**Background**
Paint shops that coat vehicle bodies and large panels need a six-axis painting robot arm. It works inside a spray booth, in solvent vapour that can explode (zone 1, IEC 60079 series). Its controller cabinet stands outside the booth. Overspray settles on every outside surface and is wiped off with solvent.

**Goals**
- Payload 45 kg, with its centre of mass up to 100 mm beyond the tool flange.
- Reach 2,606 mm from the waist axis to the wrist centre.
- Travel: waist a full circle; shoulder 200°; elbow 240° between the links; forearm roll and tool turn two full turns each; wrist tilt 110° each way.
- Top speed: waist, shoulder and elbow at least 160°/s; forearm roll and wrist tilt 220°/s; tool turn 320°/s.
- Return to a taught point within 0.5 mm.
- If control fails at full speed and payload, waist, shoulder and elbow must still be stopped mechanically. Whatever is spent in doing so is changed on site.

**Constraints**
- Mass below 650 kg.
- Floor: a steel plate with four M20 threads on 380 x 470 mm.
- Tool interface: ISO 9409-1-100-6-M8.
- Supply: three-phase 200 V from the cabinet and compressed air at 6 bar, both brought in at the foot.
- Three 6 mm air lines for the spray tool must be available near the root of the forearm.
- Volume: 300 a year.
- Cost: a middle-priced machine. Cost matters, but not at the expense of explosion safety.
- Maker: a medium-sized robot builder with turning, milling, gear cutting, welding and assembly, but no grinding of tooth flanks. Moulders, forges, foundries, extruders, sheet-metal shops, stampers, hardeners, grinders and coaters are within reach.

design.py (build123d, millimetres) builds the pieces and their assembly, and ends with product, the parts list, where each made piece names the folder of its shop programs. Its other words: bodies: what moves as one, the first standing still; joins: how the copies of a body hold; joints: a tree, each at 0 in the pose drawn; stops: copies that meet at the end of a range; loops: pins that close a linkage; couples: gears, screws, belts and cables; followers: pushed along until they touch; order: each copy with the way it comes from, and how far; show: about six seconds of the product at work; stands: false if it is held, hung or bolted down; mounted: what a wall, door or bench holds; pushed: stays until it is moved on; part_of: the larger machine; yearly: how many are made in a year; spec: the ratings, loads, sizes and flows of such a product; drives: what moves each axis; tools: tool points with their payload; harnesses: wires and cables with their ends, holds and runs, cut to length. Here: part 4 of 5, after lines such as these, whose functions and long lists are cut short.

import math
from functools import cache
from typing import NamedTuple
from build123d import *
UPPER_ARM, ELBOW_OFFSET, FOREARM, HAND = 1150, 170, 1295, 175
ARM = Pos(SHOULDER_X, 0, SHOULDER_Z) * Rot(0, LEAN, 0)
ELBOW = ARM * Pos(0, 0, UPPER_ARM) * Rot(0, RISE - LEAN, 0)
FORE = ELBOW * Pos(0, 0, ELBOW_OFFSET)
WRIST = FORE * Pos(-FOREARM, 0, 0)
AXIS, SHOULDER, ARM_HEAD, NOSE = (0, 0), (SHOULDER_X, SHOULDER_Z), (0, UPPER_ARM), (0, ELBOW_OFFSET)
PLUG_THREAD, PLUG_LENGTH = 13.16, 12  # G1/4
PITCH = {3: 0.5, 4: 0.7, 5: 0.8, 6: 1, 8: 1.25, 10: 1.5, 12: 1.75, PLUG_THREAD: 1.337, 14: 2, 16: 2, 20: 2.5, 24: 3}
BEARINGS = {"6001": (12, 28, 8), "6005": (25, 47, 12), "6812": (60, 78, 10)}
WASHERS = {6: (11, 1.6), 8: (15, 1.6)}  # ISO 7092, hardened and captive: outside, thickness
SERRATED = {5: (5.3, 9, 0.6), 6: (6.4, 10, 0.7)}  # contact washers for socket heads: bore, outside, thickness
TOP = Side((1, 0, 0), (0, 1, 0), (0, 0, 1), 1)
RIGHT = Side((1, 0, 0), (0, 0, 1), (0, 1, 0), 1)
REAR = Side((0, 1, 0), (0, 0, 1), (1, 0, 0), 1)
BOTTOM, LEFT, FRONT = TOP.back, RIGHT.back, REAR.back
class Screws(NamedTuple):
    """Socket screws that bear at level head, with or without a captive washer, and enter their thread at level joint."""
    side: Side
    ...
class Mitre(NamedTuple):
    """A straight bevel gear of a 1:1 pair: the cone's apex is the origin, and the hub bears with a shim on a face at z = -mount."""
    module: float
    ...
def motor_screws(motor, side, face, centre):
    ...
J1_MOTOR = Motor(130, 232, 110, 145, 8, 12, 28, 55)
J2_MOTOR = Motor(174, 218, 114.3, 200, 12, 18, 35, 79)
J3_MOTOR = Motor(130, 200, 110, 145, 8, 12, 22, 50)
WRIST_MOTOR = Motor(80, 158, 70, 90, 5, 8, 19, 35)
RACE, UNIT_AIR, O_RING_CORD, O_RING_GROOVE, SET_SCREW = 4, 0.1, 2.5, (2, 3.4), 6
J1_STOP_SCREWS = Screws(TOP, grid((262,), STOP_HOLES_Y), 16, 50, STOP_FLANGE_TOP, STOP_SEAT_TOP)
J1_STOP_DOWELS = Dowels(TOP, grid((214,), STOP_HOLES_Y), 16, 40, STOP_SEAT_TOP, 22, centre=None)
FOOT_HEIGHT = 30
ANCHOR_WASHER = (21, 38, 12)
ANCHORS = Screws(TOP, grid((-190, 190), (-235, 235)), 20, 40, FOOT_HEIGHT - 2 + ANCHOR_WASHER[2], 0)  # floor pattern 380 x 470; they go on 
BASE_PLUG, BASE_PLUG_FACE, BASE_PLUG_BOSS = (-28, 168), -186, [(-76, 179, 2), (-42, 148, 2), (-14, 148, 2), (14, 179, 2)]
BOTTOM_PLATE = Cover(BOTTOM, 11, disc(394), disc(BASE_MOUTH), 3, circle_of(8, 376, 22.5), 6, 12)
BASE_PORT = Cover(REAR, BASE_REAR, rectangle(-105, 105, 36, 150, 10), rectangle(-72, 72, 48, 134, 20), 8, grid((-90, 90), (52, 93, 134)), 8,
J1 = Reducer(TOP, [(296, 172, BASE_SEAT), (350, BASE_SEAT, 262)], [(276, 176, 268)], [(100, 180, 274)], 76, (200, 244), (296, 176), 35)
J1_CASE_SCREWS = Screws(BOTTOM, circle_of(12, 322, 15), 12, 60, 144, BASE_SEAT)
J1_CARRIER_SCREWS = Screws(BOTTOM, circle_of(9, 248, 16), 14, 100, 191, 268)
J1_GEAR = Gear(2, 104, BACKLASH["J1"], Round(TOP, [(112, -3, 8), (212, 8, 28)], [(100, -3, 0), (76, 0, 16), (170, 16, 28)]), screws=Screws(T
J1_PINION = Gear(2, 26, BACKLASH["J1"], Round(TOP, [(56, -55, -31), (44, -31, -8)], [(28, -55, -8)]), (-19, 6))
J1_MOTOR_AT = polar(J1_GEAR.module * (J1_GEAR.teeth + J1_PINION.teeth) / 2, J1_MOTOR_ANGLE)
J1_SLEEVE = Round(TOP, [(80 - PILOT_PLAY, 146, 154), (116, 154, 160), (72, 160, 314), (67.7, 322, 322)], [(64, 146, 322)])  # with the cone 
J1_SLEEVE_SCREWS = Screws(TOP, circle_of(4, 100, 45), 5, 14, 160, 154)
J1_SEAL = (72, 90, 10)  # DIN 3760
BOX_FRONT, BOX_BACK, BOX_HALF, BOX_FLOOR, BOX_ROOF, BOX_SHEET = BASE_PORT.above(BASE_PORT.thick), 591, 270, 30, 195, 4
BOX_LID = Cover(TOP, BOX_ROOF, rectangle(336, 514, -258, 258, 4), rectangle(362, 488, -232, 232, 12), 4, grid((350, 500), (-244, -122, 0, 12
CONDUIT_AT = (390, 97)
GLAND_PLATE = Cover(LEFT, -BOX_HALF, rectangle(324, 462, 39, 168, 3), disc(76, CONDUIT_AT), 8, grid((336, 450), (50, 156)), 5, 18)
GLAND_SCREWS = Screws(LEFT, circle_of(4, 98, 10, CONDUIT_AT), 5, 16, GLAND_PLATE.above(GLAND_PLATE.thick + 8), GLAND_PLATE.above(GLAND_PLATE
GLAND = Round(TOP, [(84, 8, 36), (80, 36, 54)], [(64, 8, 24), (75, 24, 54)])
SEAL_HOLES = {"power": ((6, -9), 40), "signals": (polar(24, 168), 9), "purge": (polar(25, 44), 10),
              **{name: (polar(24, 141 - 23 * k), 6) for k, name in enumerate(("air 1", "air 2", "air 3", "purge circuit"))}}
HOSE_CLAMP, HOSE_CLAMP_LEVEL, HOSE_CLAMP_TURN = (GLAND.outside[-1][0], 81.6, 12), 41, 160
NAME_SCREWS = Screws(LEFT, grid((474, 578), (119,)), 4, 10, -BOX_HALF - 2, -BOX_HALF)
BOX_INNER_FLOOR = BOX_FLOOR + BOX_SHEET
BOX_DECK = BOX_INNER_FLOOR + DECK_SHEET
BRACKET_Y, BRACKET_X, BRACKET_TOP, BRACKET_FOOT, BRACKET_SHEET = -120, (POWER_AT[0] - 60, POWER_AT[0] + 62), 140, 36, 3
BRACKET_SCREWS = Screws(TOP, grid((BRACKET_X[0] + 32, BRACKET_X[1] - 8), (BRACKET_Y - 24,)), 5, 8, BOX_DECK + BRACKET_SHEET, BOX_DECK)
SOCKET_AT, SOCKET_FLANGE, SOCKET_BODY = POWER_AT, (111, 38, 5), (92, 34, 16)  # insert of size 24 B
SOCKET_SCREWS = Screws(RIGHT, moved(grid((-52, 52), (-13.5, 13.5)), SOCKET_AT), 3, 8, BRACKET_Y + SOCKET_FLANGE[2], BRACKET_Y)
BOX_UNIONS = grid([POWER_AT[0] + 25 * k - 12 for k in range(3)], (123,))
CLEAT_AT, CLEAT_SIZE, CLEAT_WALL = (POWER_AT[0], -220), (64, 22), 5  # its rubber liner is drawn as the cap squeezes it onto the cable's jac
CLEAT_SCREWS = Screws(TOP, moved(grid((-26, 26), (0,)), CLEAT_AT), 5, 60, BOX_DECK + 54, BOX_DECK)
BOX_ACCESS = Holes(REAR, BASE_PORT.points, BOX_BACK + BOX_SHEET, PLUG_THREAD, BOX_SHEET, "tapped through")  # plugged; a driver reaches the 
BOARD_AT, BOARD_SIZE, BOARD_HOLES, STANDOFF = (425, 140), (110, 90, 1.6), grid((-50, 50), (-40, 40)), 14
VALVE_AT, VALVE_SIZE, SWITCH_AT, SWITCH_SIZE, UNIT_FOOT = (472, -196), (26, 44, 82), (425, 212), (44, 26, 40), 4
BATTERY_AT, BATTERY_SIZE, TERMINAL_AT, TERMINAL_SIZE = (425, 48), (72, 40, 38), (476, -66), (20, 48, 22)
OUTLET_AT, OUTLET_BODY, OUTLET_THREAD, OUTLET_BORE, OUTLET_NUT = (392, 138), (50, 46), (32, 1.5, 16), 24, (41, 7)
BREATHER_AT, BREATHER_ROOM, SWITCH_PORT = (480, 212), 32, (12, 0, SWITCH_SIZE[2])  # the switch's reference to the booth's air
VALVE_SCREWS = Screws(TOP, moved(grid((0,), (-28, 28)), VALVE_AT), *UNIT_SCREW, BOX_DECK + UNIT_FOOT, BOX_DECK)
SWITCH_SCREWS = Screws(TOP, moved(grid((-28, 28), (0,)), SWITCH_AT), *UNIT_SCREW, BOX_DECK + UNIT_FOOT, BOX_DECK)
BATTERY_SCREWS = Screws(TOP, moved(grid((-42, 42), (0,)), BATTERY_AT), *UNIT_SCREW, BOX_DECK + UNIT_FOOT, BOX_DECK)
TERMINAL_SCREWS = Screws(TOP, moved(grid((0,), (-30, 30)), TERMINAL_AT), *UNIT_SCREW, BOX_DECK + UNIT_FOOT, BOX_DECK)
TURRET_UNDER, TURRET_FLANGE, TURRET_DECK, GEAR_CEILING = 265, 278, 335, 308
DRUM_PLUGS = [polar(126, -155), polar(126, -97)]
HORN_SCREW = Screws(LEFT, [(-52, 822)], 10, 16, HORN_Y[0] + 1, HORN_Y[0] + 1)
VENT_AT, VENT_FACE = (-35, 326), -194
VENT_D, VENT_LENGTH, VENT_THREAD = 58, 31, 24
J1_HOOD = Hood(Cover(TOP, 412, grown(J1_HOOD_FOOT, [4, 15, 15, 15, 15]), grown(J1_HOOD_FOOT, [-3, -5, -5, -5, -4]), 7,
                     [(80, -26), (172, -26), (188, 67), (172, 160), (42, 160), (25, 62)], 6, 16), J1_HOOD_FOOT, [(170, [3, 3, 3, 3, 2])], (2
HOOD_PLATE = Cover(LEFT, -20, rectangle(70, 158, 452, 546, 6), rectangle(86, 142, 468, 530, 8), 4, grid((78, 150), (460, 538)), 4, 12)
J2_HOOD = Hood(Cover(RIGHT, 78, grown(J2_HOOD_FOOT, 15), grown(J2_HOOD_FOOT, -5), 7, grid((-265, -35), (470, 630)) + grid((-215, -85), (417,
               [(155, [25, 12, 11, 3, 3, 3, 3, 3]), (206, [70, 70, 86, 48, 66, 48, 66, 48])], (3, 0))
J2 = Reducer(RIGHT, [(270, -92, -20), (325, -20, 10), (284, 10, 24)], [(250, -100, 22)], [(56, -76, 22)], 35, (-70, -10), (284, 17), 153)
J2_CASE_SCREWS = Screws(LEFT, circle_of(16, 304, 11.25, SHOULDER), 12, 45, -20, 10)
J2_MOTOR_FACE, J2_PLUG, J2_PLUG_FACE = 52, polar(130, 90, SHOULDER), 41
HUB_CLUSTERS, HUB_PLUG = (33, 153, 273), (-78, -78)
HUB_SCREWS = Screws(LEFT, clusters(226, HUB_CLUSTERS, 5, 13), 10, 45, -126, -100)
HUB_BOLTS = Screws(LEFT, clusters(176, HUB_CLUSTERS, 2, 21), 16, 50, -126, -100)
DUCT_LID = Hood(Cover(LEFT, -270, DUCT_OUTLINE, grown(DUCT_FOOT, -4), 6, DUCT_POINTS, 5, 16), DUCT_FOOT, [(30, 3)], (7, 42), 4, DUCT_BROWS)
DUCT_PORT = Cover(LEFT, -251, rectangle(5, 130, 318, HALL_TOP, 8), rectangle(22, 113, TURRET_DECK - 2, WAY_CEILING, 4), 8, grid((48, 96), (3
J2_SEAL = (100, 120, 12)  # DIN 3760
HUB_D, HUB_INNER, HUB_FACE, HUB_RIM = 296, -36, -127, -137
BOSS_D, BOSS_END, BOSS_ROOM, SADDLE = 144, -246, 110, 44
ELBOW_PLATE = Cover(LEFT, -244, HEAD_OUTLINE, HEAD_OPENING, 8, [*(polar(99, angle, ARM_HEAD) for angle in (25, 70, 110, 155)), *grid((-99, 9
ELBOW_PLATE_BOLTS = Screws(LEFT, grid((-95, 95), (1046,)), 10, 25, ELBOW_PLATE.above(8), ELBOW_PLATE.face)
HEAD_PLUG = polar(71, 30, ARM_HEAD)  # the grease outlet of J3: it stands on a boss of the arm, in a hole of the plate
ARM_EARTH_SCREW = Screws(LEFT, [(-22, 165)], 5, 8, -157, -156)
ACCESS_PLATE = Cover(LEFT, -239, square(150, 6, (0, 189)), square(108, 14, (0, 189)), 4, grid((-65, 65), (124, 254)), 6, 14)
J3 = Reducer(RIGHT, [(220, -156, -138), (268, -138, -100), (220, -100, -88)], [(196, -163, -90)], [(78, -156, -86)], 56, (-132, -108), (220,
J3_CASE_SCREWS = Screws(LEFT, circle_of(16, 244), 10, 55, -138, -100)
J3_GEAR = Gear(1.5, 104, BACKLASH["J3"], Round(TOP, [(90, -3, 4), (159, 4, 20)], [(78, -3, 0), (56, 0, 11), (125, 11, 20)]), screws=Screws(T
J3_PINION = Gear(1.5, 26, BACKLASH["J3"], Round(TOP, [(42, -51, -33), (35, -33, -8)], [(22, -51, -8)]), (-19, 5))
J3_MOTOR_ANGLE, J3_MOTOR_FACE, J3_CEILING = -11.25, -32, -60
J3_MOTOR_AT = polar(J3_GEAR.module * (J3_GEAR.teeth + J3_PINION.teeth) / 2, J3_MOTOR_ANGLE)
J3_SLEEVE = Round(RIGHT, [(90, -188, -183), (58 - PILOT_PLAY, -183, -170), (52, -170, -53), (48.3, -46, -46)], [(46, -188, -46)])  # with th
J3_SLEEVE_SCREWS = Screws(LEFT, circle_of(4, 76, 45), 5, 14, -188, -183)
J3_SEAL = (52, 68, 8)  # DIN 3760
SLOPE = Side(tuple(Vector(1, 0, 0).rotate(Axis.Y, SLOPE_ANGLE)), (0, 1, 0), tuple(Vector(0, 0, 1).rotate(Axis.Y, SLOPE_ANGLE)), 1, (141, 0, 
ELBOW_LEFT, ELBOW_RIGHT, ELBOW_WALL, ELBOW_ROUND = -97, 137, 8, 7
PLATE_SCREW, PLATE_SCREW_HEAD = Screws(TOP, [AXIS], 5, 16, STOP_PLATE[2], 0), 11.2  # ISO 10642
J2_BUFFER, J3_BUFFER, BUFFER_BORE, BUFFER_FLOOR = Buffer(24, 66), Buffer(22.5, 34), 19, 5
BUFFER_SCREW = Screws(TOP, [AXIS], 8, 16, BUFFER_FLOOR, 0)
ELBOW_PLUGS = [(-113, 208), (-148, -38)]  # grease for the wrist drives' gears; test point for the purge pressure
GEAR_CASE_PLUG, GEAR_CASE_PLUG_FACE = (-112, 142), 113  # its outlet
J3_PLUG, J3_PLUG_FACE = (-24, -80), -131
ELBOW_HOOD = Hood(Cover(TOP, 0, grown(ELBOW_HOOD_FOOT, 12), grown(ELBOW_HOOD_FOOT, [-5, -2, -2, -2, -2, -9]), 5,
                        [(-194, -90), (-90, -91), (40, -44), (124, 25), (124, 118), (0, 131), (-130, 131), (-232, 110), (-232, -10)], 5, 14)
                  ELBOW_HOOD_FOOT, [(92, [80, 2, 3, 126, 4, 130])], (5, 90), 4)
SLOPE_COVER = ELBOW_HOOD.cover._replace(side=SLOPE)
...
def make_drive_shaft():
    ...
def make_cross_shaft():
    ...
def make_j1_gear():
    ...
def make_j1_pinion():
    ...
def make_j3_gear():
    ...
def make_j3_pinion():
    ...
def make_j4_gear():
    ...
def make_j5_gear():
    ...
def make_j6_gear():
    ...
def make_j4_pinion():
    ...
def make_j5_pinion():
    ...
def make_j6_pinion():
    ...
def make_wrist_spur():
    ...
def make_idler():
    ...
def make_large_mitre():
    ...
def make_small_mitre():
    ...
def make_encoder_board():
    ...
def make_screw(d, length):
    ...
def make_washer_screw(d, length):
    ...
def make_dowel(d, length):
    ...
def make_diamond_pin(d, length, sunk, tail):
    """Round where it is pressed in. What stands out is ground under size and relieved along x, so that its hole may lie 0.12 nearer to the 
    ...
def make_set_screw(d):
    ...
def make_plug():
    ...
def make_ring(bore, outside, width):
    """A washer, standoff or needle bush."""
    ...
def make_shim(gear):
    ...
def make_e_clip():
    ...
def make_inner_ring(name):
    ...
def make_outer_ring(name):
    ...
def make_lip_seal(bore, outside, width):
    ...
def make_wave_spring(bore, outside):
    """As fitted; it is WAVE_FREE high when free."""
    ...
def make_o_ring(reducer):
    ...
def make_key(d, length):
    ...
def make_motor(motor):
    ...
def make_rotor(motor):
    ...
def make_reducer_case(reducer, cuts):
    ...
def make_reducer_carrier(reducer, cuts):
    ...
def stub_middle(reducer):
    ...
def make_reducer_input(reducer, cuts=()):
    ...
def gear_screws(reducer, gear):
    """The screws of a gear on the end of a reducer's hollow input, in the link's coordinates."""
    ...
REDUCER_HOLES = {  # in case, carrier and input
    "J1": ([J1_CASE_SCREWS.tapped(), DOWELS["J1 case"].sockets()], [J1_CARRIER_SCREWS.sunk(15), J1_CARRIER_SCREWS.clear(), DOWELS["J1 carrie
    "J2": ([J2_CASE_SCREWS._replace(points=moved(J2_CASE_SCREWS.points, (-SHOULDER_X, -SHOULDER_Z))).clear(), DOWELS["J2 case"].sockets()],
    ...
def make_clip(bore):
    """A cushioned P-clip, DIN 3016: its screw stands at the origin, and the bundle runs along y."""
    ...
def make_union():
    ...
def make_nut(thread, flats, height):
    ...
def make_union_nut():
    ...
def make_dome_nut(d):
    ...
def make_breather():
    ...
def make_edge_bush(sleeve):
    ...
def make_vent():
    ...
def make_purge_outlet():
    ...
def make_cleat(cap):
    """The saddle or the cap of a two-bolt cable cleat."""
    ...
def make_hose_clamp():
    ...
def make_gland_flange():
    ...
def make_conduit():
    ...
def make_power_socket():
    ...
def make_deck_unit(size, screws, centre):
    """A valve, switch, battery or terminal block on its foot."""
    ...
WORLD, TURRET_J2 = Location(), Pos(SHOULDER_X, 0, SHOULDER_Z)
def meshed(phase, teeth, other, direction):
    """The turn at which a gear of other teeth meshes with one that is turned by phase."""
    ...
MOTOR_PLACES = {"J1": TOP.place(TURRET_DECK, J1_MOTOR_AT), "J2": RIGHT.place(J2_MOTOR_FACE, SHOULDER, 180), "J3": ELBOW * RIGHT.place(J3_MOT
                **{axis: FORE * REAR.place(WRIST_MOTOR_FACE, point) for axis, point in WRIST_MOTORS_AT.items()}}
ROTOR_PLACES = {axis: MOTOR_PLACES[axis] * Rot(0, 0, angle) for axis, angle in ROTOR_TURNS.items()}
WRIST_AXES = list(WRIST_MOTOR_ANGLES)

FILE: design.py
J5_GEAR_PLACE, J6_GEAR_PLACE = FORE * REAR.place(J5_GEAR_X), FORE * FRONT.place(DECK_FRONT)

J5_INPUT_TURN, REAR_CROSS_TURN = 180 / LARGE_MITRE.teeth, -180 / SMALL_MITRE.teeth
IDLER_TURN = meshed(REAR_CROSS_TURN, WRIST_SPUR.teeth, IDLER.teeth, 180)
FRONT_CROSS_TURN = meshed(IDLER_TURN, IDLER.teeth, WRIST_SPUR.teeth, 180)
J6_INPUT_TURN = FRONT_CROSS_TURN + 180 / SMALL_MITRE.teeth
CARTRIDGE_PLACES = [WRIST * LEFT.place(0, centre) for centre in (AXIS, CROSS_AT)]
CROSS_PLACES = [place * Rot(0, 0, angle) for place, angle in zip(CARTRIDGE_PLACES, (REAR_CROSS_TURN, FRONT_CROSS_TURN))]
IDLER_PLACE = WRIST * LEFT.place(0, IDLER_AT, IDLER_TURN)
LARGE_MITRE_PLACES = [WRIST * FRONT.place(0), WRIST * LEFT.place(0, AXIS, J5_INPUT_TURN)]
SMALL_MITRE_PLACES = [WRIST * REAR.place(0), *(place * Rot(180, 0, 0) for place in CROSS_PLACES), WRIST * REAR.place(CROSS_AT[0], AXIS, J6_INPUT_TURN)]
SMALL_BEARING_PLACES = [FORE * REAR.place(DECK_FRONT), WRIST * FRONT.place(-SMALL_MITRE.mount),
                        *(place * Pos(0, 0, seat[1]) for place in CARTRIDGE_PLACES for seat in CARTRIDGE.inside[::2]), IDLER_PLACE * Pos(0, 0, IDLER.blank.inside[1][1]),
                        *(ROTOR_PLACES[axis] * Pos(0, 0, -PINION_REACH[axis]) for axis in LONG_PINIONS)]
LARGE_BEARING_PLACES = [FORE * FRONT.place(J5_GEAR_X), *(WRIST * REAR.place(seat[1]) for seat in FRONT_COLLAR.inside[:3:2])]
TUBE_END_PLACES = [FORE * REAR.place(TUBE_ENDS[0]), FORE * FRONT.place(TUBE_ENDS[1])]
J5_INPUT_PLACE, J6_INPUT_PLACE = WRIST * Rot(0, -J5_INPUT_TURN, 0), WRIST * Rot(J6_INPUT_TURN, 0, 0)
TUBE_KEY_PLACES = [*(FORE * REAR.place(x) for x in TUBE_KEYS), J5_INPUT_PLACE * J5.side.place(stub_middle(J5))]
SHAFT_KEY_PLACES = [*(FORE * REAR.place(x) for x in SHAFT_KEYS), *(place * Pos(0, 0, z) for place in CROSS_PLACES for z in CROSS_KEYS), J6_INPUT_PLACE * J6.side.place(stub_middle(J6))]


def lock_place(place, gear):
    bore = gear.bore if isinstance(gear, Mitre) else gear.blank.inside[-1][0]
    return place * RIGHT.place(bore / 2 + SET_SCREW, (0, gear.lock[0]))


M5_LOCKS = [(ROTOR_PLACES["J3"], J3_PINION), *((ROTOR_PLACES[axis], WRIST_PINIONS[axis]) for axis in WRIST_AXES), (J5_GEAR_PLACE, J5_GEAR), *((place, LARGE_MITRE) for place in LARGE_MITRE_PLACES)]
M4_LOCKS = [(J6_GEAR_PLACE, J6_GEAR), *((place, SMALL_MITRE) for place in SMALL_MITRE_PLACES), *((place, WRIST_SPUR) for place in CROSS_PLACES)]
# Each gear room has a grease inlet and an outlet.
PLUG_PLACES = [LEFT.place(BASE_PLUG_FACE, BASE_PLUG), *(TOP.place(TURRET_DECK - 1, point) for point in DRUM_PLUGS),
               ARM * LEFT.place(ELBOW_PLATE.face, HEAD_PLUG), *(ELBOW * LEFT.place(ELBOW_LEFT + 1, point) for point in ELBOW_PLUGS), ARM * LEFT.place(HUB_FACE + 1, HUB_PLUG),
               RIGHT.place(J2_PLUG_FACE, J2_PLUG), ELBOW * RIGHT.place(GEAR_CASE_PLUG_FACE, GEAR_CASE_PLUG), ELBOW * BOTTOM.place(J3_PLUG_FACE, J3_PLUG),
               WRIST * RIGHT.place(WRIST_PLUG_FACE, WRIST_PLUG), WRIST * TOP.place(BODY_PLUG_FACE, BODY_PLUG),
               *(WRIST * side.place(HEAD_PLUGS[1], (HEAD_PLUGS[0], 0)) for side in (TOP, RIGHT)), *(WRIST * TOP.place(SIDE_BOX_PLUG_FACE, point) for point in SIDE_BOX_PLUGS),
               *(REAR.place(BOX_ACCESS.level, point) for point in BOX_ACCESS.points)]

HOODS = [(WORLD, J1_HOOD), (WORLD, J2_HOOD), (WORLD, DUCT_LID), (ELBOW, J3_HOOD), (ELBOW * SLOPE.place(0), ELBOW_HOOD)]
UNION_PLACES = [*(LEFT.place(BRACKET_Y - BRACKET_SHEET, point) for point in BOX_UNIONS), *(ELBOW * FRONT.place(PANEL.above(PANEL.thick), point) for point in PANEL_UNIONS)]
EARTH_PLACES = [frame * screw.side.place(screw.joint, *screw.points) for frame, screw in ((WORLD, BOX_EARTH_SCREW), (ARM, ARM_EARTH_SCREW))]
GLAND_PLACE = LEFT.place(GLAND_SCREWS.joint, CONDUIT_AT)
BOARD_PLACE = TOP.place(BOX_INNER_FLOOR + STANDOFF, BOARD_AT)
VALVE_PLACE, SWITCH_PLACE, BREATHER_PLACE = TOP.place(BOX_DECK, VALVE_AT), TOP.place(BOX_DECK, SWITCH_AT), BOTTOM.place(BOX_FLOOR, BREATHER_AT)
BATTERY_PLACE, TERMINAL_PLACE, OUTLET_PLACE = TOP.place(BOX_DECK, BATTERY_AT), TOP.place(BOX_DECK, TERMINAL_AT), LEFT.place(BOX_HALF - BOX_SHEET, OUTLET_AT)
WELD_NUTS = {"Lid nut": ("Box top", BOX_LID.screws), "Gland plate nut": ("Box tray", GLAND_PLATE.screws), "Name plate nut": ("Box tray", NAME_SCREWS)}


CLIPS = {"Turret clip-1": (WORLD, TURRET_CLIP), "Clip-1": (WORLD, DUCT_CLIP), "Clip-2": (ARM, ARM_CLIP), "Clip-3": (ARM, HEAD_CLIP), "Clip-4": (ELBOW, ELBOW_CLIP)}


def clip_place(name):
    frame, (side, level, point, angle, _) = CLIPS[name]
    return frame * side.place(level, point, angle)


def clips(piece):
    return [clip_place(name) * make_clip(clip[4]) for name, (_, clip) in CLIPS.items() if name.startswith(piece)]


# Screws of reducers, gears and links are class 12.9, or 10.9 where they have a washer; these and all set screws go in with thread locker.
# Machined faces that have neither gasket nor O-ring (motors, carriers, sleeves, collars) are closed with flange sealant, which isn't drawn
SCREWS = {  # name: link, screws
    "Anchor bolt": (WORLD, ANCHORS),
    "Bottom plate screw": (WORLD, BOTTOM_PLATE.screws),
    "Base earth screw": (WORLD, BASE_EARTH_SCREW),
    "Box screw": (WORLD, BASE_PORT.screws),
    "Box lid screw": (WORLD, BOX_LID.screws),
    "Gland plate screw": (WORLD, GLAND_PLATE.screws),
    "Gland screw": (WORLD, GLAND_SCREWS),
    "Name plate screw": (WORLD, NAME_SCREWS),
    "Bracket screw": (WORLD, BRACKET_SCREWS),
    "Socket screw": (WORLD, SOCKET_SCREWS),
    "Valve screw": (WORLD, VALVE_SCREWS),
    "Switch screw": (WORLD, SWITCH_SCREWS),
    "Battery screw": (WORLD, BATTERY_SCREWS),
    "Terminal screw": (WORLD, TERMINAL_SCREWS),
    "Cleat screw": (WORLD, CLEAT_SCREWS),
    "Box earth screw": (WORLD, BOX_EARTH_SCREW),
    "Board screw": (BOARD_PLACE, Screws(TOP, BOARD_HOLES, 3, 8, BOARD_SIZE[2], 0)),
    "J1 sleeve screw": (WORLD, J1_SLEEVE_SCREWS),
    "J1 stop screw": (WORLD, J1_STOP_SCREWS),
    "J1 case screw": (WORLD, J1_CASE_SCREWS),
    "J1 carrier screw": (WORLD, J1_CARRIER_SCREWS),
    "J1 gear screw": (WORLD, gear_screws(J1, J1_GEAR)),
    "J1 motor screw": (WORLD, motor_screws(J1_MOTOR, TOP, TURRET_DECK, J1_MOTOR_AT)),
    "J1 hood screw": (WORLD, J1_HOOD.cover.screws),
    "Hood plate screw": (WORLD, HOOD_PLATE.screws),
    "Horn screw": (WORLD, HORN_SCREW),
    "J2 case screw": (WORLD, J2_CASE_SCREWS),
    "J2 motor screw": (WORLD, motor_screws(J2_MOTOR, RIGHT, J2_MOTOR_FACE, SHOULDER)),
    "J2 hood screw": (WORLD, J2_HOOD.cover.screws),
    "Duct screw": (WORLD, DUCT_PORT.screws),
    "Duct lid screw": (WORLD, DUCT_LID.cover.screws),
    "Arm earth screw": (ARM, ARM_EARTH_SCREW),
    "Hub screw": (ARM, HUB_SCREWS),
    "Hub bolt": (ARM, HUB_BOLTS),
    "Access plate screw": (ARM, ACCESS_PLATE.screws),
    "Elbow plate screw": (ARM, ELBOW_PLATE.screws),
    "Elbow plate bolt": (ARM, ELBOW_PLATE_BOLTS),
    "J3 carrier screw": (ARM, HEAD_SCREWS),
    "J3 sleeve screw": (ARM * Pos(0, 0, UPPER_ARM), J3_SLEEVE_SCREWS),
    "J3 case screw": (ELBOW, J3_CASE_SCREWS),
    "J3 gear screw": (ELBOW, gear_screws(J3, J3_GEAR)),
    "J3 motor screw": (ELBOW, motor_screws(J3_MOTOR, RIGHT, J3_MOTOR_FACE, J3_MOTOR_AT)),
    "J3 hood screw": (ELBOW, J3_HOOD.cover.screws),
    "Elbow hood screw": (ELBOW, SLOPE_COVER.screws),
    "Panel screw": (ELBOW, PANEL.screws),
    **{f"{axis} motor screw": (FORE, motor_screws(WRIST_MOTOR, REAR, WRIST_MOTOR_FACE, point)) for axis, point in WRIST_MOTORS_AT.items()},
    "J4 case screw": (FORE, J4_CASE_SCREWS),
    "J4 gear screw": (FORE, gear_screws(J4, J4_GEAR)),
    "Collar screw": (FORE, COLLAR_SCREWS),
    "Forearm rear screw": (FORE, FOREARM_REAR_SCREWS),
    "Forearm front screw": (FORE, FOREARM_FRONT_SCREWS),
    "Neck screw": (WRIST, NECK_SCREWS),
    "J5 carrier screw": (WRIST, J5_CARRIER_SCREWS),
    "J5 case screw": (WRIST, J5_CASE_SCREWS),
    "Rear cartridge screw": (WRIST, cartridge_screws(AXIS)),
    "Front cartridge screw": (WRIST, cartridge_screws(CROSS_AT)),
    "Idler screw": (WRIST, IDLER_SCREW),
    "Wrist cover screw": (WRIST, WRIST_COVER.screws),
    "J6 case screw": (WRIST, J6_CASE_SCREWS),
    "Flange screw": (WRIST, FLANGE_SCREWS),
}
PINS = {f"{name} dowel": (frame, DOWELS[name]) for frame, names in (
    (WORLD, ["J1 case", "J1 carrier", "J1 stop", "Duct", "Duct diamond"]), (TURRET_J2, ["J2 case"]), (ARM, ["J2 carrier"]), (ARM * Pos(0, 0, UPPER_ARM), ["J3 carrier"]), (ELBOW, ["J3 case"]),
    (FORE, ["J4 case", "J4 carrier", "Forearm"]), (WRIST, ["Neck", "J5 carrier", "J5 case", "J6 case", "Flange"])) for name in names}


def at(places, piece):
    return [place * piece for place in places]


def dome_nuts(name):
    group = WELD_NUTS[name][1]
    return at(group.behind(BOX_SHEET), make_dome_nut(group.d))


def edge_bushes(frame, sleeve):
    _, start, end = sleeve.inside[0]
    return at([frame * sleeve.side.back.place(start), frame * sleeve.side.place(end)], make_edge_bush(sleeve))


def screws(name):
    frame, group = SCREWS[name]
    return at([frame * place for place in group.places()], (make_washer_screw if group.washer else make_screw)(group.d, group.length))


def dowels(name):
    frame, group = PINS[name]
    pin = make_diamond_pin(group.d, group.length, group.sunk, group.tail) if group.centre else make_dowel(group.d, group.length)
    return at([frame * place for place in group.places()], pin)


def contact_washers(d):
    return at([frame * hood.cover.side.place(hood.land.level, hood.land.centre) for frame, hood in HOODS if hood.cover.d == d], make_ring(*SERRATED[d]))


if __name__ == "__main__":
    assembly = Compound(children=[
        WORLD * make_base(),  # Base-1
        WORLD * make_bottom_gasket(),  # Bottom gasket-1
        WORLD * make_bottom_plate(),  # Bottom plate-1
        WORLD * make_box_gasket(),  # Box gasket-1
        WORLD * make_box_front(),  # Box front-1
        WORLD * make_box_tray(),  # Box tray-1
        WORLD * make_box_deck(),  # Box deck-1
        WORLD * make_box_top(),  # Box top-1
        WORLD * make_box_back(),  # Box back-1
        WORLD * make_box_lid_gasket(),  # Box lid gasket-1
        WORLD * make_box_lid(),  # Box lid-1
        WORLD * make_gland_gasket(),  # Gland gasket-1
        WORLD * make_gland_plate(),  # Gland plate-1
        WORLD * make_name_plate(),  # Name plate-1
        WORLD * make_socket_bracket(),  # Socket bracket-1
        *at([TOP.place(FOOT_HEIGHT - 2, point) for point in ANCHORS.points], make_ring(*ANCHOR_WASHER)),  # Anchor washer
        *dome_nuts("Lid nut"),  # Lid nut
        *dome_nuts("Gland plate nut"),  # Gland plate nut
        *dome_nuts("Name plate nut"),  # Name plate nut
        BREATHER_PLACE * make_breather(),  # Breather-1
        BREATHER_PLACE * BOTTOM.place(-BOX_SHEET) * make_union_nut(),  # Breather nut-1
        GLAND_PLACE * make_cable_seal(),  # Cable seal-1
        GLAND_PLACE * make_gland_flange(),  # Gland flange-1
        GLAND_PLACE * turned(GLAND),  # Conduit gland-1
        GLAND_PLACE * Pos(0, 0, GLAND.outside[-1][2]) * make_conduit(),  # Conduit-1
        GLAND_PLACE * TOP.place(HOSE_CLAMP_LEVEL, AXIS, HOSE_CLAMP_TURN) * make_hose_clamp(),  # Hose clamp-1
        TOP.place(BOX_DECK, CLEAT_AT) * make_cleat(cap=False),  # Cleat saddle-1
        TOP.place(BOX_DECK, CLEAT_AT) * make_cleat(cap=True),  # Cleat cap-1
        RIGHT.place(BRACKET_Y, SOCKET_AT) * make_power_socket(),  # Power socket-1
        *at(UNION_PLACES, make_union()),  # Air union
        *at([place * BOTTOM.place(-PANEL.thick) for place in UNION_PLACES], make_union_nut()),  # Union nut
        VALVE_PLACE * make_deck_unit(VALVE_SIZE, VALVE_SCREWS, VALVE_AT),  # Purge valve-1
        SWITCH_PLACE * make_deck_unit(SWITCH_SIZE, SWITCH_SCREWS, SWITCH_AT),  # Pressure switch-1
        BATTERY_PLACE * make_deck_unit(BATTERY_SIZE, BATTERY_SCREWS, BATTERY_AT),  # Battery pack-1
        TERMINAL_PLACE * make_deck_unit(TERMINAL_SIZE, TERMINAL_SCREWS, TERMINAL_AT),  # Terminal block-1
        OUTLET_PLACE * make_purge_outlet(),  # Purge outlet-1
        OUTLET_PLACE * BOTTOM.place(-BOX_SHEET) * make_nut(OUTLET_THREAD[0], *OUTLET_NUT),  # Outlet nut-1
        *contact_washers(6),  # Contact washer M6
        *contact_washers(5),  # Contact washer M5
        *at(EARTH_PLACES, make_ring(5.3, 10, 1)),  # Earth washer
        *at([TOP.place(BOX_INNER_FLOOR, point) for point in STANDOFFS], make_ring(3, 4.2, STANDOFF)),  # Standoff
        BOARD_PLACE * make_encoder_board(),  # Encoder board-1
        WORLD * make_j1_sleeve(),  # J1 sleeve-1
        WORLD * make_reducer_case(J1, REDUCER_HOLES["J1"][0]),  # J1 reducer case-1
        WORLD * make_reducer_carrier(J1, REDUCER_HOLES["J1"][1]),  # J1 reducer carrier-1
        WORLD * make_reducer_input(J1, REDUCER_HOLES["J1"][2]),  # J1 reducer input-1
        WORLD * J1.side.place(J1.ring[1]) * make_o_ring(J1),  # J1 O-ring-1
        *edge_bushes(WORLD, J1_SLEEVE),  # J1 grommet
        TOP.place(J1.input[-1][2]) * make_j1_gear(),  # J1 gear-1
        BOTTOM.place(GEAR_CEILING + J1_SEAL[2]) * make_lip_seal(*J1_SEAL),  # J1 seal-1
        WORLD * make_turret(),  # Turret-1
        MOTOR_PLACES["J1"] * make_motor(J1_MOTOR),  # J1 motor-1
        ROTOR_PLACES["J1"] * make_rotor(J1_MOTOR),  # J1 rotor-1
        ROTOR_PLACES["J1"] * make_j1_pinion(),  # J1 pinion-1
        WORLD * make_j1_hood_gasket(),  # J1 hood gasket-1
        WORLD * make_j1_hood(),  # J1 hood-1
        WORLD * make_hood_plate_gasket(),  # Hood plate gasket-1
        WORLD * make_hood_plate(),  # Hood plate-1
        FRONT.place(VENT_FACE, VENT_AT) * make_vent(),  # Purge vent-1
        TURRET_J2 * make_reducer_case(J2, REDUCER_HOLES["J2"][0]),  # J2 reducer case-1
        ARM * make_reducer_carrier(J2, REDUCER_HOLES["J2"][1]),  # J2 reducer carrier-1
        TURRET_J2 * make_reducer_input(J2, REDUCER_HOLES["J2"][2]),  # J2 reducer input-1
        TURRET_J2 * J2.side.place(J2.ring[1]) * make_o_ring(J2),  # J2 O-ring-1
        MOTOR_PLACES["J2"] * make_motor(J2_MOTOR),  # J2 motor-1
        ROTOR_PLACES["J2"] * make_rotor(J2_MOTOR),  # J2 rotor-1
        WORLD * make_j2_hood_gasket(),  # J2 hood gasket-1
        WORLD * make_j2_hood(),  # J2 hood-1
        WORLD * make_duct_gasket(),  # Duct gasket-1
        WORLD * make_duct(),  # Duct-1
        TURRET_J2 * make_j2_sleeve(),  # J2 sleeve-1
        WORLD * make_duct_lid_gasket(),  # Duct lid gasket-1
        WORLD * make_duct_lid(),  # Duct lid-1
        ARM * make_upper_arm(),  # Upper arm-1
        ARM * make_access_gasket(),  # Access gasket-1
        ARM * make_access_plate(),  # Access plate-1
        ARM * make_elbow_plate_gasket(),  # Elbow plate gasket-1
        ARM * make_elbow_plate(),  # Elbow plate-1
        ARM * RIGHT.place(BOSS_END) * make_lip_seal(*J2_SEAL),  # J2 seal-1
        ARM * Pos(0, 0, UPPER_ARM) * make_j3_sleeve(),  # J3 sleeve-1
        ELBOW * make_reducer_case(J3, REDUCER_HOLES["J3"][0]),  # J3 reducer case-1
        ARM * Pos(0, 0, UPPER_ARM) * make_reducer_carrier(J3, REDUCER_HOLES["J3"][1]),  # J3 reducer carrier-1
        ELBOW * make_reducer_input(J3, REDUCER_HOLES["J3"][2]),  # J3 reducer input-1
        ELBOW * J3.side.place(J3.ring[1]) * make_o_ring(J3),  # J3 O-ring-1
        *edge_bushes(ARM * Pos(0, 0, UPPER_ARM), J3_SLEEVE),  # J3 grommet
        ELBOW * RIGHT.place(J3.input[-1][2]) * make_j3_gear(),  # J3 gear-1
        ELBOW * LEFT.place(J3_CEILING + J3_SEAL[2]) * make_lip_seal(*J3_SEAL),  # J3 seal-1
        MOTOR_PLACES["J3"] * make_motor(J3_MOTOR),  # J3 motor-1
        ROTOR_PLACES["J3"] * make_rotor(J3_MOTOR),  # J3 rotor-1
        ROTOR_PLACES["J3"] * make_j3_pinion(),  # J3 pinion-1
        ELBOW * make_elbow_housing(),  # Elbow housing-1
        ELBOW * make_j3_hood_gasket(),  # J3 hood gasket-1
        ELBOW * make_j3_hood(),  # J3 hood-1
        ELBOW * make_panel_gasket(),  # Panel gasket-1
        ELBOW * make_fitting_panel(),  # Fitting panel-1
        ELBOW * SLOPE.place(0) * make_elbow_hood_gasket(),  # Elbow hood gasket-1
        ELBOW * SLOPE.place(0) * make_elbow_hood(),  # Elbow hood-1
        *at([ARM * place for place in J2_BUFFER_PLACES], make_j2_buffer()),  # J2 buffer
        *at([ARM * place for place in J3_BUFFER_PLACES], make_j3_buffer()),  # J3 buffer
        *at([ARM * place * Pos(0, 0, BUFFER_FLOOR) for place, _ in BUFFERS], make_screw(BUFFER_SCREW.d, BUFFER_SCREW.length)),  # Buffer screw
        *at([ARM * place * Pos(0, 0, buffer.length) for place, buffer in BUFFERS] + [place * Pos(0, 0, J1_BUFFER.length) for place in J1_BUFFER_PLACES], make_buffer_tip()),  # Buffer tip
        WORLD * make_j1_stop_block(),  # J1 stop block-1
        WORLD * make_j1_stop_slider(),  # J1 stop slider-1
        *at(J1_BUFFER_PLACES, make_j1_buffer()),  # J1 buffer
        *at([place * J1_BUFFER_SCREW.places()[0] for place in J1_BUFFER_PLACES], make_screw(J1_BUFFER_SCREW.d, J1_BUFFER_SCREW.length)),  # J1 buffer screw
        *at([ELBOW * place for place in PLATE_PLACES], make_stop_plate()),  # Stop plate
        *at([ELBOW * place * Pos(0, 0, PLATE_SCREW.head) for place in PLATE_PLACES], make_plate_screw()),  # Stop plate screw
        *at([MOTOR_PLACES[axis] for axis in WRIST_AXES], make_motor(WRIST_MOTOR)),  # Wrist motor
        *at([ROTOR_PLACES[axis] for axis in WRIST_AXES], make_rotor(WRIST_MOTOR)),  # Wrist rotor
        ROTOR_PLACES["J4"] * make_j4_pinion(),  # J4 pinion-1
        ROTOR_PLACES["J5"] * make_j5_pinion(),  # J5 pinion-1
        ROTOR_PLACES["J6"] * make_j6_pinion(),  # J6 pinion-1
        *at([FORE * REAR.place(floor, WRIST_MOTORS_AT[axis]) for axis, floor in PIN_FLOORS.items()], make_pinion_pin()),  # Pinion pin
        FORE * make_reducer_case(J4, REDUCER_HOLES["J4"][0]),  # J4 reducer case-1
        FORE * make_reducer_carrier(J4, REDUCER_HOLES["J4"][1]),  # J4 reducer carrier-1
        FORE * make_reducer_input(J4, REDUCER_HOLES["J4"][2]),  # J4 reducer input-1
        FORE * J4.side.place(J4.ring[1]) * make_o_ring(J4),  # J4 O-ring-1
        FORE * REAR.place(J4.input[-1][2]) * make_j4_gear(),  # J4 gear-1
        J5_GEAR_PLACE * make_j5_gear(),  # J5 gear-1
        J6_GEAR_PLACE * make_j6_gear(),  # J6 gear-1
        FORE * make_rear_collar(),  # Rear collar-1
        FORE * make_forearm(),  # Forearm-1
        FORE * make_drive_tube(),  # Drive tube-1
        *at([FORE * REAR.place(FRONT_SLEEVE_X), FORE * FRONT.place(REAR_SLEEVE_X)], make_tube_sleeve()),  # Tube sleeve

        FORE * make_drive_shaft(),  # Drive shaft-1
        FORE * REAR.place(STEADY_X) * make_shaft_steady(),  # Shaft steady-1
        *at([place * Pos(0, 0, NEEDLE_SEAL[2]) for place in TUBE_END_PLACES], make_ring(*NEEDLE)),  # Needle bush
        *at(TUBE_END_PLACES, make_ring(*NEEDLE_SEAL)),  # Needle seal
        *at([FORE * REAR.place(REAR_COLLAR.inside[1][1]), WRIST * FRONT.place(FRONT_COLLAR.inside[-1][2])], make_lip_seal(*TUBE_SEAL)),  # Tube seal
        FORE * FRONT.place(J5_GEAR_X - BEARINGS["6005"][2]) * make_wave_spring(*WAVE_SPRINGS["Tube"]),  # Tube wave spring-1
        FORE * REAR.place(DECK_FRONT + BEARINGS["6001"][2]) * make_wave_spring(*WAVE_SPRINGS["Shaft"]),  # Shaft wave spring-1
        *at(TUBE_KEY_PLACES, make_key(TUBE_D, TUBE_KEY)),  # Tube key
        *at(SHAFT_KEY_PLACES, make_key(SHAFT_D, SHAFT_KEY)),  # Shaft key
        *at(LARGE_BEARING_PLACES, make_inner_ring("6005")),  # Tube bearing inner
        *at(LARGE_BEARING_PLACES, make_outer_ring("6005")),  # Tube bearing outer
        *at(SMALL_BEARING_PLACES, make_inner_ring("6001")),  # Shaft bearing inner
        *at(SMALL_BEARING_PLACES, make_outer_ring("6001")),  # Shaft bearing outer
        WRIST * make_front_collar(),  # Front collar-1
        WRIST * make_wrist_body(),  # Wrist body-1
        WRIST * make_wrist_head(),  # Wrist head-1
        WRIST * make_wrist_gasket(),  # Wrist gasket-1
        WRIST * make_wrist_cover(),  # Wrist cover-1
        WRIST * make_j5_cap(),  # J5 cap-1
        WRIST * make_reducer_case(J5, REDUCER_HOLES["J5"][0]),  # J5 reducer case-1
        WRIST * make_reducer_carrier(J5, REDUCER_HOLES["J5"][1]),  # J5 reducer carrier-1
        J5_INPUT_PLACE * make_reducer_input(J5, REDUCER_HOLES["J5"][2]),  # J5 reducer input-1
        WRIST * J5.side.place(J5.ring[1]) * make_o_ring(J5),  # J5 O-ring-1
        WRIST * LEFT.place(SIDE_BOX_INNER) * make_inner_ring("6812"),  # Head bearing inner-1
        WRIST * LEFT.place(SIDE_BOX_INNER) * make_outer_ring("6812"),  # Head bearing outer-1
        WRIST * LEFT.place(SEAL_BOSS_END) * make_lip_seal(*J5_SEAL),  # J5 seal-1
        *at(LARGE_MITRE_PLACES, make_large_mitre()),  # Large mitre
        *at(SMALL_MITRE_PLACES, make_small_mitre()),  # Small mitre
        *at([place * Pos(0, 0, -LARGE_MITRE.mount) for place in LARGE_MITRE_PLACES], make_shim(LARGE_MITRE)),  # Large shim
        *at([place * Pos(0, 0, -SMALL_MITRE.mount) for place in SMALL_MITRE_PLACES], make_shim(SMALL_MITRE)),  # Small shim
        *at(CARTRIDGE_PLACES, make_cartridge()),  # Cartridge
        *at(CROSS_PLACES, make_cross_shaft()),  # Cross shaft
        *at([place * Pos(0, 0, E_CLIP_LEVEL) for place in CROSS_PLACES], make_e_clip()),  # E-clip
        *at(CROSS_PLACES, make_wrist_spur()),  # Wrist spur
        IDLER_PLACE * make_idler(),  # Idler-1
        IDLER_PLACE * make_idler_pin(),  # Idler pin-1
        IDLER_PLACE * Pos(0, 0, IDLER_PIN.outside[-1][2]) * make_ring(*IDLER_WASHER),  # Idler washer-1
        WRIST * make_reducer_case(J6, REDUCER_HOLES["J6"][0]),  # J6 reducer case-1
        WRIST * make_reducer_carrier(J6, REDUCER_HOLES["J6"][1]),  # J6 reducer carrier-1
        J6_INPUT_PLACE * make_reducer_input(J6, REDUCER_HOLES["J6"][2]),  # J6 reducer input-1
        WRIST * J6.side.place(J6.ring[1]) * make_o_ring(J6),  # J6 O-ring-1
        WRIST * make_tool_flange(),  # Tool flange-1
        WRIST * make_output_ring(),  # Output ring-1
        lock_place(ROTOR_PLACES["J1"], J1_PINION) * make_set_screw(6),  # Set screw M6-1
        *at([lock_place(*lock) for lock in M5_LOCKS], make_set_screw(5)),  # Set screw M5
        *at([lock_place(*lock) for lock in M4_LOCKS], make_set_screw(4)),  # Set screw M4
        *at(PLUG_PLACES, make_plug()),  # Plug
        *clips("Turret clip"),  # Turret clip
        *clips("Clip"),  # Clip
        *at([clip_place(name) * Pos(0, 0, CLIP_BAND) for name in CLIPS], make_screw(6, CLIP_SCREW)),  # Clip screw
        *dowels("J1 case dowel"),  # J1 case dowel
        *dowels("J1 carrier dowel"),  # J1 carrier dowel
        *dowels("J1 stop dowel"),  # J1 stop dowel
        *dowels("J2 case dowel"),  # J2 case dowel
        *dowels("J2 carrier dowel"),  # J2 carrier dowel
        *dowels("Duct dowel"),  # Duct dowel
        *dowels("Duct diamond dowel"),  # Duct diamond dowel
        *dowels("J3 carrier dowel"),  # J3 carrier dowel
        *dowels("J3 case dowel"),  # J3 case dowel
        *dowels("J4 case dowel"),  # J4 case dowel
        *dowels("J4 carrier dowel"),  # J4 carrier dowel
        *dowels("Forearm dowel"),  # Forearm dowel
        *dowels("Neck dowel"),  # Neck dowel
        *dowels("J5 carrier dowel"),  # J5 carrier dowel
        *dowels("J5 case dowel"),  # J5 case dowel
        *dowels("J6 case dowel"),  # J6 case dowel
        *dowels("Flange dowel"),  # Flange dowel
        *screws("Anchor bolt"),  # Anchor bolt
        *screws("Bottom plate screw"),  # Bottom plate screw
        *screws("Base earth screw"),  # Base earth screw
        *screws("Box screw"),  # Box screw
        *screws("Box lid screw"),  # Box lid screw
        *screws("Gland plate screw"),  # Gland plate screw
        *screws("Gland screw"),  # Gland screw
        *screws("Name plate screw"),  # Name plate screw
        *screws("Bracket screw"),  # Bracket screw
        *screws("Socket screw"),  # Socket screw
        *screws("Valve screw"),  # Valve screw
        *screws("Switch screw"),  # Switch screw
        *screws("Battery screw"),  # Battery screw
        *screws("Terminal screw"),  # Terminal screw
        *screws("Cleat screw"),  # Cleat screw
        *screws("Box earth screw"),  # Box earth screw
        *screws("Board screw"),  # Board screw
        *screws("J1 sleeve screw"),  # J1 sleeve screw
        *screws("J1 stop screw"),  # J1 stop screw
        *screws("J1 case screw"),  # J1 case screw
        *screws("J1 carrier screw"),  # J1 carrier screw
        *screws("J1 gear screw"),  # J1 gear screw
        *screws("J1 motor screw"),  # J1 motor screw
        *screws("J1 hood screw"),  # J1 hood screw
        *screws("Hood plate screw"),  # Hood plate screw
        *screws("Horn screw"),  # Horn screw
        *screws("J2 case screw"),  # J2 case screw
        *screws("J2 motor screw"),  # J2 motor screw
        *screws("J2 hood screw"),  # J2 hood screw
        *screws("Duct screw"),  # Duct screw
        *screws("Duct lid screw"),  # Duct lid screw
        *screws("Arm earth screw"),  # Arm earth screw
        *screws("Hub screw"),  # Hub screw
        *screws("Hub bolt"),  # Hub bolt
        *screws("Access plate screw"),  # Access plate screw
        *screws("Elbow plate screw"),  # Elbow plate screw
        *screws("Elbow plate bolt"),  # Elbow plate bolt
        *screws("J3 carrier screw"),  # J3 carrier screw
        *screws("J3 sleeve screw"),  # J3 sleeve screw
        *screws("J3 case screw"),  # J3 case screw
        *screws("J3 gear screw"),  # J3 gear screw
        *screws("J3 motor screw"),  # J3 motor screw
        *screws("J3 hood screw"),  # J3 hood screw
        *screws("Elbow hood screw"),  # Elbow hood screw
        *screws("Panel screw"),  # Panel screw
        *screws("J4 motor screw"),  # J4 motor screw
        *screws("J5 motor screw"),  # J5 motor screw
        *screws("J6 motor screw"),  # J6 motor screw
        *screws("J4 case screw"),  # J4 case screw
        *screws("J4 gear screw"),  # J4 gear screw
        *screws("Collar screw"),  # Collar screw
        *screws("Forearm rear screw"),  # Forearm rear screw
        *screws("Forearm front screw"),  # Forearm front screw
        *screws("Neck screw"),  # Neck screw
        *screws("J5 carrier screw"),  # J5 carrier screw
        *screws("J5 case screw"),  # J5 case screw
        *screws("Rear cartridge screw"),  # Rear cartridge screw
        *screws("Front cartridge screw"),  # Front cartridge screw
        *screws("Idler screw"),  # Idler screw
        *screws("Wrist cover screw"),  # Wrist cover screw
        *screws("J6 case screw"),  # J6 case screw
        *screws("Flange screw"),  # Flange screw
    ])


# ---------------------------------------------------------------- pieces
GREY, DARK = "#969b9e paint", "#4b5557 paint"
GASKETS = ["Bottom", "Box", "Box lid", "Gland", "J1 hood", "Hood plate", "J2 hood", "Duct", "Duct lid", "Access", "Elbow plate", "J3 hood", "Elbow hood", "Panel", "Wrist"]
MADE = [  # material, finish, pieces
    ("cast iron", DARK, ["Base"]),
    ("ductile iron", GREY, ["Turret", "Upper arm"]),
    ("aluminium A356", GREY, ["J1 hood", "J2 hood", "J3 hood", "Elbow hood", "Duct", "Duct lid", "Elbow housing", "Forearm", "Wrist body", "Wrist head"]),
    ("mild steel S235", "zinc steel", ["Bottom plate"]),
    ("aluminium 6061-T6", GREY, ["Hood plate", "Access plate"]),
    ("stainless steel 304", "stainless steel", ["Box front", "Box tray", "Box deck", "Box top", "Box back", "Box lid", "Gland plate", "Name plate", "Socket bracket", "Fitting panel"]),
    ("aluminium 6061-T6", "aluminium", ["Elbow plate", "Wrist cover", "Rear collar", "J5 cap"]),
    ("steel C45", "nickel", ["Front collar", "Tool flange", "J1 sleeve", "J3 sleeve", "Cartridge"]),
    ("steel C45", "blackened steel", ["Output ring"]),
    ("steel C45", "steel", ["Idler pin", "Pinion pin"]),
    ("stainless steel 420", "stainless steel", ["J2 sleeve", "Tube sleeve"]),
    ("alloy steel 42CrMo4", "steel", ["Drive tube"]),
    ("hardened shaft steel", "steel", ["Drive shaft", "Cross shaft"]),
    ("case-hardening steel 16MnCr5", "steel", ["J1 gear", "J1 pinion", "J3 gear", "J3 pinion", "J4 gear", "J4 pinion", "J5 gear", "J5 pinion", "J6 gear", "J6 pinion", "Wrist spur", "Idler", "Large mitre", "Small mitre"]),
    ("phosphor bronze", "bronze", ["Shaft steady"]),
    ("rubber FKM", "black rubber", [*(f"{name} gasket" for name in GASKETS), "Cable seal"]),
    ("stainless steel 304", "stainless steel", ["J2 buffer", "J3 buffer"]),
    ("structural steel S355", "blackened steel", ["Stop plate"]),
    ("FR4", "green plastic", ["Encoder board"]),
    ("alloy steel 42CrMo4", "blackened steel", ["J1 stop block", "J1 stop slider"]),  # bought quenched and tempered
    ("stainless steel 304", "stainless steel", ["J1 buffer"]),
]
# The reducers are built to order, with this robot's flanges. The nearest catalogue sizes are RV-200C, RV-380N, RV-155C, TS 170 H, RV-25N and TS 110
REDUCERS = {  # sizes, name, grams of case, carrier and input, finish of the case
    "J1": (J1, "hollow cycloidal reducer 1960 N m, ratio 35", (25000, 28000, 2600), "#3c4446 paint"),
    "J2": (J2, "cycloidal reducer 3720 N m, ratio 153", (13000, 30100, 1200), "#5c6163 paint"),
    "J3": (J3, "hollow cycloidal reducer 1470 N m, ratio 37", (7500, 10800, 1200), "#6f7578 paint"),
    "J4": (J4, "hollow cycloidal reducer 420 N m, ratio 50, main bearings for 2000 N m of tilt", (4900, 4200, 1400), GREY),
    "J5": (J5, "cycloidal reducer 245 N m, ratio 51", (2200, 2900, 500), GREY),
    "J6": (J6, "cycloidal reducer 150 N m, ratio 33", (1900, 900, 200), GREY),
}
SERVOS = {  # name, grams of stator and rotor
    "J1": ("AC servo motor 200 V 4 kW 12.6 N m 5000 rpm with 24 V brake, absolute encoder and shaft seal", 13000, 3500),
    "J2": ("AC servo motor 200 V 5.5 kW 30 N m 5000 rpm with 24 V brake, absolute encoder and shaft seal", 22000, 7000),
    "J3": ("AC servo motor 200 V 2.7 kW 12 N m 5000 rpm with 24 V brake, absolute encoder and shaft seal", 11200, 2900),
    "Wrist": ("AC servo motor 200 V 1 kW 3.2 N m 5000 rpm with 24 V brake, absolute encoder and shaft seal", 2900, 900),
}


def threads(cuts):
    return [{"male": False, "d": cut.d, "pitch": PITCH[cut.d], "from": tuple(cut.side.at(cut.level, point)), "to": tuple(cut.side.at(cut.level - cut.side.sign * cut.depth, point))}
            for cut in cuts if cut.kind == "tapped" for point in cut.points]


def stud(d, pitch, length):
    return [{"male": True, "d": d, "pitch": pitch, "from": [0, 0, 0], "to": [0, 0, -length]}]


def unit(name, material, finish, grams, **more):
    return {"bought": name, "material": material, "finish": finish, "grams": grams, **more}


pieces = {name: {"folder": name.lower().replace(" ", "_"), "material": material, "finish": finish} for material, finish, names in MADE for name in names}
pieces |= {name: {"bought": f"ISO4762 M{group.d}x{group.length}", "finish": "blackened steel" if name in ("Flange screw", "J1 stop screw") else "zinc steel"} for name, (_, group) in SCREWS.items()}
pieces |= {name: unit(f"socket screw M{group.d}x{group.length} with captive hardened washer, ISO 10644", "steel", "zinc steel", round(group.d ** 2 * (group.length + 2.4 * group.d) / 165),
                      threads=stud(group.d, PITCH[group.d], group.length - WASHERS[group.d][1])) for name, (_, group) in SCREWS.items() if group.washer}
pieces |= {name: {"bought": f"ISO2338 {group.d}x{group.length}"} for name, (_, group) in PINS.items()}
pieces |= {name: unit(f"hardened diamond locating pin {group.d}x{group.length} with a p6 shank" + ", relieved at both ends" * (group.tail > 0), "steel", "steel", round(group.d ** 2 * group.length / 200, 1))
           for name, (_, group) in PINS.items() if group.centre}
pieces["J1 stop dowel"] = unit(f"hardened dowel pin ISO 8734 {J1_STOP_DOWELS.d}x{J1_STOP_DOWELS.length}", "steel", "steel", 63)
pieces["Anchor bolt"] = unit("socket anchor bolt M20, drawn as far as the booth's floor plate", "steel", "blackened steel", 240,
                             threads=stud(ANCHORS.d, PITCH[ANCHORS.d], ANCHORS.length), hosted=True)
for axis, (reducer, name, grams, finish) in REDUCERS.items():
    for part, mass, look, cuts in zip(("case", "carrier", "input"), grams, (finish, "steel", "steel"), REDUCER_HOLES[axis]):
        pieces[f"{axis} reducer {part}"] = unit(name, "steel", look, mass, threads=threads(cuts))
    pieces[f"{axis} O-ring"] = {"bought": f"ORING {reducer.ring[0] - 2 * O_RING_GROOVE[0]}x{O_RING_CORD}", "material": "rubber FKM"}
for axis, (name, stator, rotor) in SERVOS.items():
    pieces |= {f"{axis} motor": unit(name, "steel", "black paint", stator), f"{axis} rotor": unit(name, "steel", "steel", rotor)}
for axis, size in {"J1": J1_SEAL, "J2": J2_SEAL, "J3": J3_SEAL, "J5": J5_SEAL, "Tube": TUBE_SEAL}.items():
    pieces[f"{axis} seal"] = unit("shaft seal DIN 3760 {}x{}x{} FKM".format(*size), "rubber FKM", "black rubber", size[0] / 2)
pieces |= {
    **{f"Set screw M{d}": {"bought": f"ISO4026 M{d}x{SET_SCREW}"} for d in (4, 5, 6)},
    **{f"{name} bearing {ring}": {"bought": f"BEARING {size}"} for name, size in (("Shaft", 6001), ("Tube", 6005)) for ring in ("inner", "outer")},
    **{f"Head bearing {ring}": unit("ball bearing 6812-2RS", "steel", "steel", grams) for ring, grams in (("inner", 40), ("outer", 65))},
    **{name: unit(f"cushioned cable clip DIN 3016, {clip[4]} mm", "steel", "black rubber", clip[4]) for name, clip in (("Turret clip", TURRET_CLIP), ("Clip", ARM_CLIP))},
    "Clip screw": {"bought": f"ISO4762 M6x{CLIP_SCREW}"},
    "Buffer screw": {"bought": f"ISO4762 M{BUFFER_SCREW.d}x{BUFFER_SCREW.length}"},
    "J1 buffer screw": {"bought": f"ISO4762 M{J1_BUFFER_SCREW.d}x{J1_BUFFER_SCREW.length}"},
    "Buffer tip": unit(f"push-in urethane bumper for a {BUFFER_BORE} mm bore, 90 Shore A", "TPU", "black rubber", 3.4),
    "Stop plate screw": {"bought": f"ISO10642 M{PLATE_SCREW.d}x{PLATE_SCREW.length}", "finish": "blackened steel"},
    "Needle bush": unit("needle bearing HK1210", "steel", "steel", 5),
    "Needle seal": unit("sealing ring G 12x16x3 for needle bearings", "rubber NBR", "black rubber", 1),
    **{f"{name} wave spring": unit(f"bearing preload wave spring {outside}x{bore}, {WAVE_FREE} free, {newtons} N at {WAVE_HEIGHT}", "spring steel", "blackened steel", grams, flexible=True)
       for (name, (bore, outside)), newtons, grams in zip(WAVE_SPRINGS.items(), (120, 70), (1.4, 0.65))},
    **{f"Contact washer M{d}": unit(f"serrated contact washer M{d}", "steel", "zinc steel", grams) for d, grams in zip(SERRATED, (0.19, 0.25))},
    **{f"Cleat {part}": unit(f"two-bolt cable cleat with liner, for {SEAL_HOLES['power'][1]} mm, 1 kN pull", "PA6-GF30", "black plastic", grams) for part, grams in (("saddle", 55), ("cap", 15))},
    "Tube key": unit(f"parallel key DIN 6885 A 4x4x{TUBE_KEY}", "steel", "steel", 2),
    "Shaft key": unit(f"parallel key DIN 6885 A 3x3x{SHAFT_KEY}", "steel", "steel", 1),
    **{f"{name} shim": unit(f"ground shim ring {gear.bore}x{SHIM_D[gear.bore]}x{SHIM}, from a set of 0.7 to 1.3 in steps of 0.05", "steel", "steel", grams)
       for name, gear, grams in (("Large", LARGE_MITRE, 2.4), ("Small", SMALL_MITRE, 0.9))},
    "Idler washer": unit("washer ISO 7093 M5", "steel", "zinc steel", 1.5),
    "Anchor washer": unit("heavy washer M20", "steel", "blackened steel", 75),
    "E-clip": {"bought": f"DIN6799 {E_CLIP[0]}"},
    **{name: {"bought": f"DIN1587 M{group.d}", "material": "stainless steel 304", "finish": "stainless steel"} for name, (_, group) in WELD_NUTS.items()},
    **{f"{axis} grommet": unit(f"rubber edge grommet for a {sleeve.inside[0][0]} mm bore", "rubber NBR", "black rubber", 12) for axis, sleeve in (("J1", J1_SLEEVE), ("J3", J3_SLEEVE))},
    "Breather": unit("sintered flame-arresting breather M12x1 with captive seal, for 6 mm hose", "brass", "nickel", 25, threads=stud(UNION_THREAD, 1, UNION_TAIL)),
    "Breather nut": {"bought": "ISO4035 M12x1"},
    "Earth washer": {"bought": "ISO7089 M5"},
    "Standoff": {"bought": f"STANDOFF M3x{STANDOFF}"},
    "Plug": unit("screw plug G1/4 with captive FKM seal, ISO 1179", "steel", "zinc steel", 20, threads=stud(PLUG_THREAD, PITCH[PLUG_THREAD], PLUG_LENGTH)),
    "Air union": unit("bulkhead air union M12x1 with captive seal and coupler plug, for 6 mm hose", "brass", "nickel", 55, threads=stud(UNION_THREAD, 1, UNION_TAIL)),
    "Union nut": {"bought": "ISO4035 M12x1"},
    "Purge vent": unit("purge safety relief valve 5 kPa with spark arrestor, M24", "aluminium", "#3a3d3f paint", 110, threads=stud(VENT_THREAD, PITCH[VENT_THREAD], 16)),
    **{name: unit("corrugated conduit NW 70, ready-made with its flanged fitting and worm-drive clamp", *look) for name, look in (
        ("Gland flange", ("aluminium", "aluminium", 100)), ("Conduit gland", ("PA6", "black plastic", 110)), ("Conduit", ("PA6", "#d9dadc plastic", 200)),
        ("Hose clamp", ("stainless steel 304", "stainless steel", 30)))},
    "Power socket": unit("heavy-duty modular connector insert 24 B, 500 V, 16 poles of 40 A to 10 mm2 and 24 of 10 A to 2.5 mm2, on a panel frame with two leading earth contacts to 10 mm2", "PC", "grey plastic", 220),
    "Purge valve": unit("intrinsically safe pilot-operated purge solenoid valve 12 V 0.4 W, for 400 l/min from a 10 mm hose, with four choked outlets and a make-up bleed", "aluminium", "aluminium", 280),
    "Pressure switch": unit("intrinsically safe differential pressure switch 50 Pa, 8 V", "PC", "grey plastic", 90),
    "Purge outlet": unit("purge outlet valve 1 kPa with spark arrestor, captive seal and intrinsically safe flow switch 350 l/min, 8 V, M32x1.5", "aluminium", "aluminium", 190, threads=stud(*OUTLET_THREAD)),
    "Outlet nut": unit("lock nut M32x1.5", "brass", "nickel", 35, threads=[{"male": False, "d": OUTLET_THREAD[0], "pitch": OUTLET_THREAD[1], "from": [0, 0, 0], "to": [0, 0, OUTLET_NUT[1]]}]),
    "Terminal block": unit("blue push-in terminal block for intrinsically safe circuits, 6 poles", "PA6", "blue plastic", 25),
    "Battery pack": unit("intrinsically safe encoder battery pack 3.6 V 17 Ah: a primary D cell, potted with its fuse and limiting resistor", "PC", "black plastic", 170),
}


# ---------------------------------------------------------------- bodies and joints
def copies(*names):
    """Every copy of a group of screws, nuts or dowels, the one copy of another piece, or the copy as it is named."""
    groups = SCREWS | WELD_NUTS | PINS
    counts = {name: len(groups[name][1].points) if name in groups else 1 for name in names}
    return [copy for name in names for copy in ([name] if name.split("-")[-1].isdigit() else [f"{name}-{k + 1}" for k in range(counts[name])])]


BUFFER_COPIES = [f"{axis} buffer-{k}" for axis in ("J2", "J3") for k in (1, 2)]
J1_TIPS = {f"J1 buffer-{k}": f"Buffer tip-{len(BUFFERS) + k}" for k in (1, 2)}
bodies = {
    "base": copies("Base"),
    "turret": copies("Turret", "J1 reducer carrier", "J1 carrier screw", "J1 seal", "J1 motor", "J1 motor screw", "J1 hood gasket", "J1 hood", "J1 hood screw", "Hood plate gasket", "Hood plate",
                     "Hood plate screw", "Horn screw", "Purge vent", "Plug-2", "Plug-3", "Plug-8", "J2 reducer case", "J2 O-ring", "J2 case screw", "J2 motor", "J2 motor screw", "J2 hood gasket", "J2 hood",
                     "J2 hood screw", "Duct gasket", "Duct", "Duct screw", "Duct lid gasket", "Duct lid", "Duct lid screw", "Turret clip", "Clip screw-1", "Clip-1", "Clip screw-2",
                     "J2 sleeve", "J1 carrier dowel", "J2 case dowel", "Duct dowel", "Duct diamond dowel", "Contact washer M6-1", "Contact washer M6-2", "Contact washer M5-1"),
    "upper arm": copies("Upper arm", "J2 reducer carrier", "Hub screw", "Hub bolt", "J2 seal", "Access gasket", "Access plate", "Access plate screw", "Elbow plate gasket", "Elbow plate", "Elbow plate screw",
                        "Elbow plate bolt", "Plug-4", "Plug-7", "J3 reducer carrier", "J3 carrier screw", "J3 sleeve", "J3 sleeve screw", "Clip-2", "Clip screw-3", "Clip-3", "Clip screw-4",
                        "J3 grommet-1", "J3 grommet-2", "Earth washer-2", "Arm earth screw", "J2 carrier dowel", "J3 carrier dowel",
                        *BUFFER_COPIES, *(f"Buffer {part}-{k + 1}" for part in ("screw", "tip") for k in range(len(BUFFERS)))),
    "elbow": copies("Elbow housing", "J3 reducer case", "J3 O-ring", "J3 case screw", "J3 seal", "J3 motor", "J3 motor screw", "J3 hood gasket", "J3 hood", "J3 hood screw", "Elbow hood gasket", "Elbow hood",
                    "Elbow hood screw", "Panel gasket", "Fitting panel", "Panel screw", *(f"{name}-{k}" for name in ("Air union", "Union nut") for k in (4, 5, 6)), "Plug-5", "Plug-6", "Plug-10",
                    "Stop plate-1", "Stop plate-2", "Stop plate screw-1", "Stop plate screw-2",
                    "Wrist motor-1", "Wrist motor-2", "Wrist motor-3", "J4 motor screw", "J5 motor screw", "J6 motor screw", "J4 reducer case", "J4 O-ring", "J4 case screw", "Shaft bearing outer-1", "Clip-4", "Clip screw-5",
                    "Plug-9", "J3 case dowel", "J4 case dowel", "Contact washer M5-2", "Contact washer M5-3", "Shaft wave spring", "Pinion pin-1", "Pinion pin-2", "Shaft bearing inner-8", "Shaft bearing inner-9"),
    "forearm": copies("Forearm", "J4 reducer carrier", "Rear collar", "Collar screw", "Forearm rear screw", "Forearm front screw", "Front collar", "Tube bearing outer-2", "Tube bearing outer-3", "Wrist body", "Plug-11", "Neck screw",
                      "Shaft bearing outer-2", "J5 reducer carrier", "J5 carrier screw", "Cartridge-1", "Rear cartridge screw", "Shaft bearing outer-3", "Shaft bearing outer-4", "Head bearing inner",
                      "Plug-12", "Tube seal-1", "Tube seal-2", "J4 carrier dowel", "Forearm dowel", "Neck dowel", "J5 carrier dowel"),
    "head": copies("Wrist head", "J5 reducer case", "J5 O-ring", "J5 cap", "J5 case screw", "Head bearing outer", "J5 seal", "Cartridge-2", "Front cartridge screw", "Shaft bearing outer-5", "Shaft bearing outer-6", "Idler pin",
                   "Shaft bearing inner-7", "Idler washer", "Idler screw", "Wrist gasket", "Wrist cover", "Wrist cover screw", "J6 reducer case", "J6 O-ring", "J6 case screw",
                   "Plug-13", "Plug-14", "Plug-15", "Plug-16", "J5 case dowel", "J6 case dowel"),
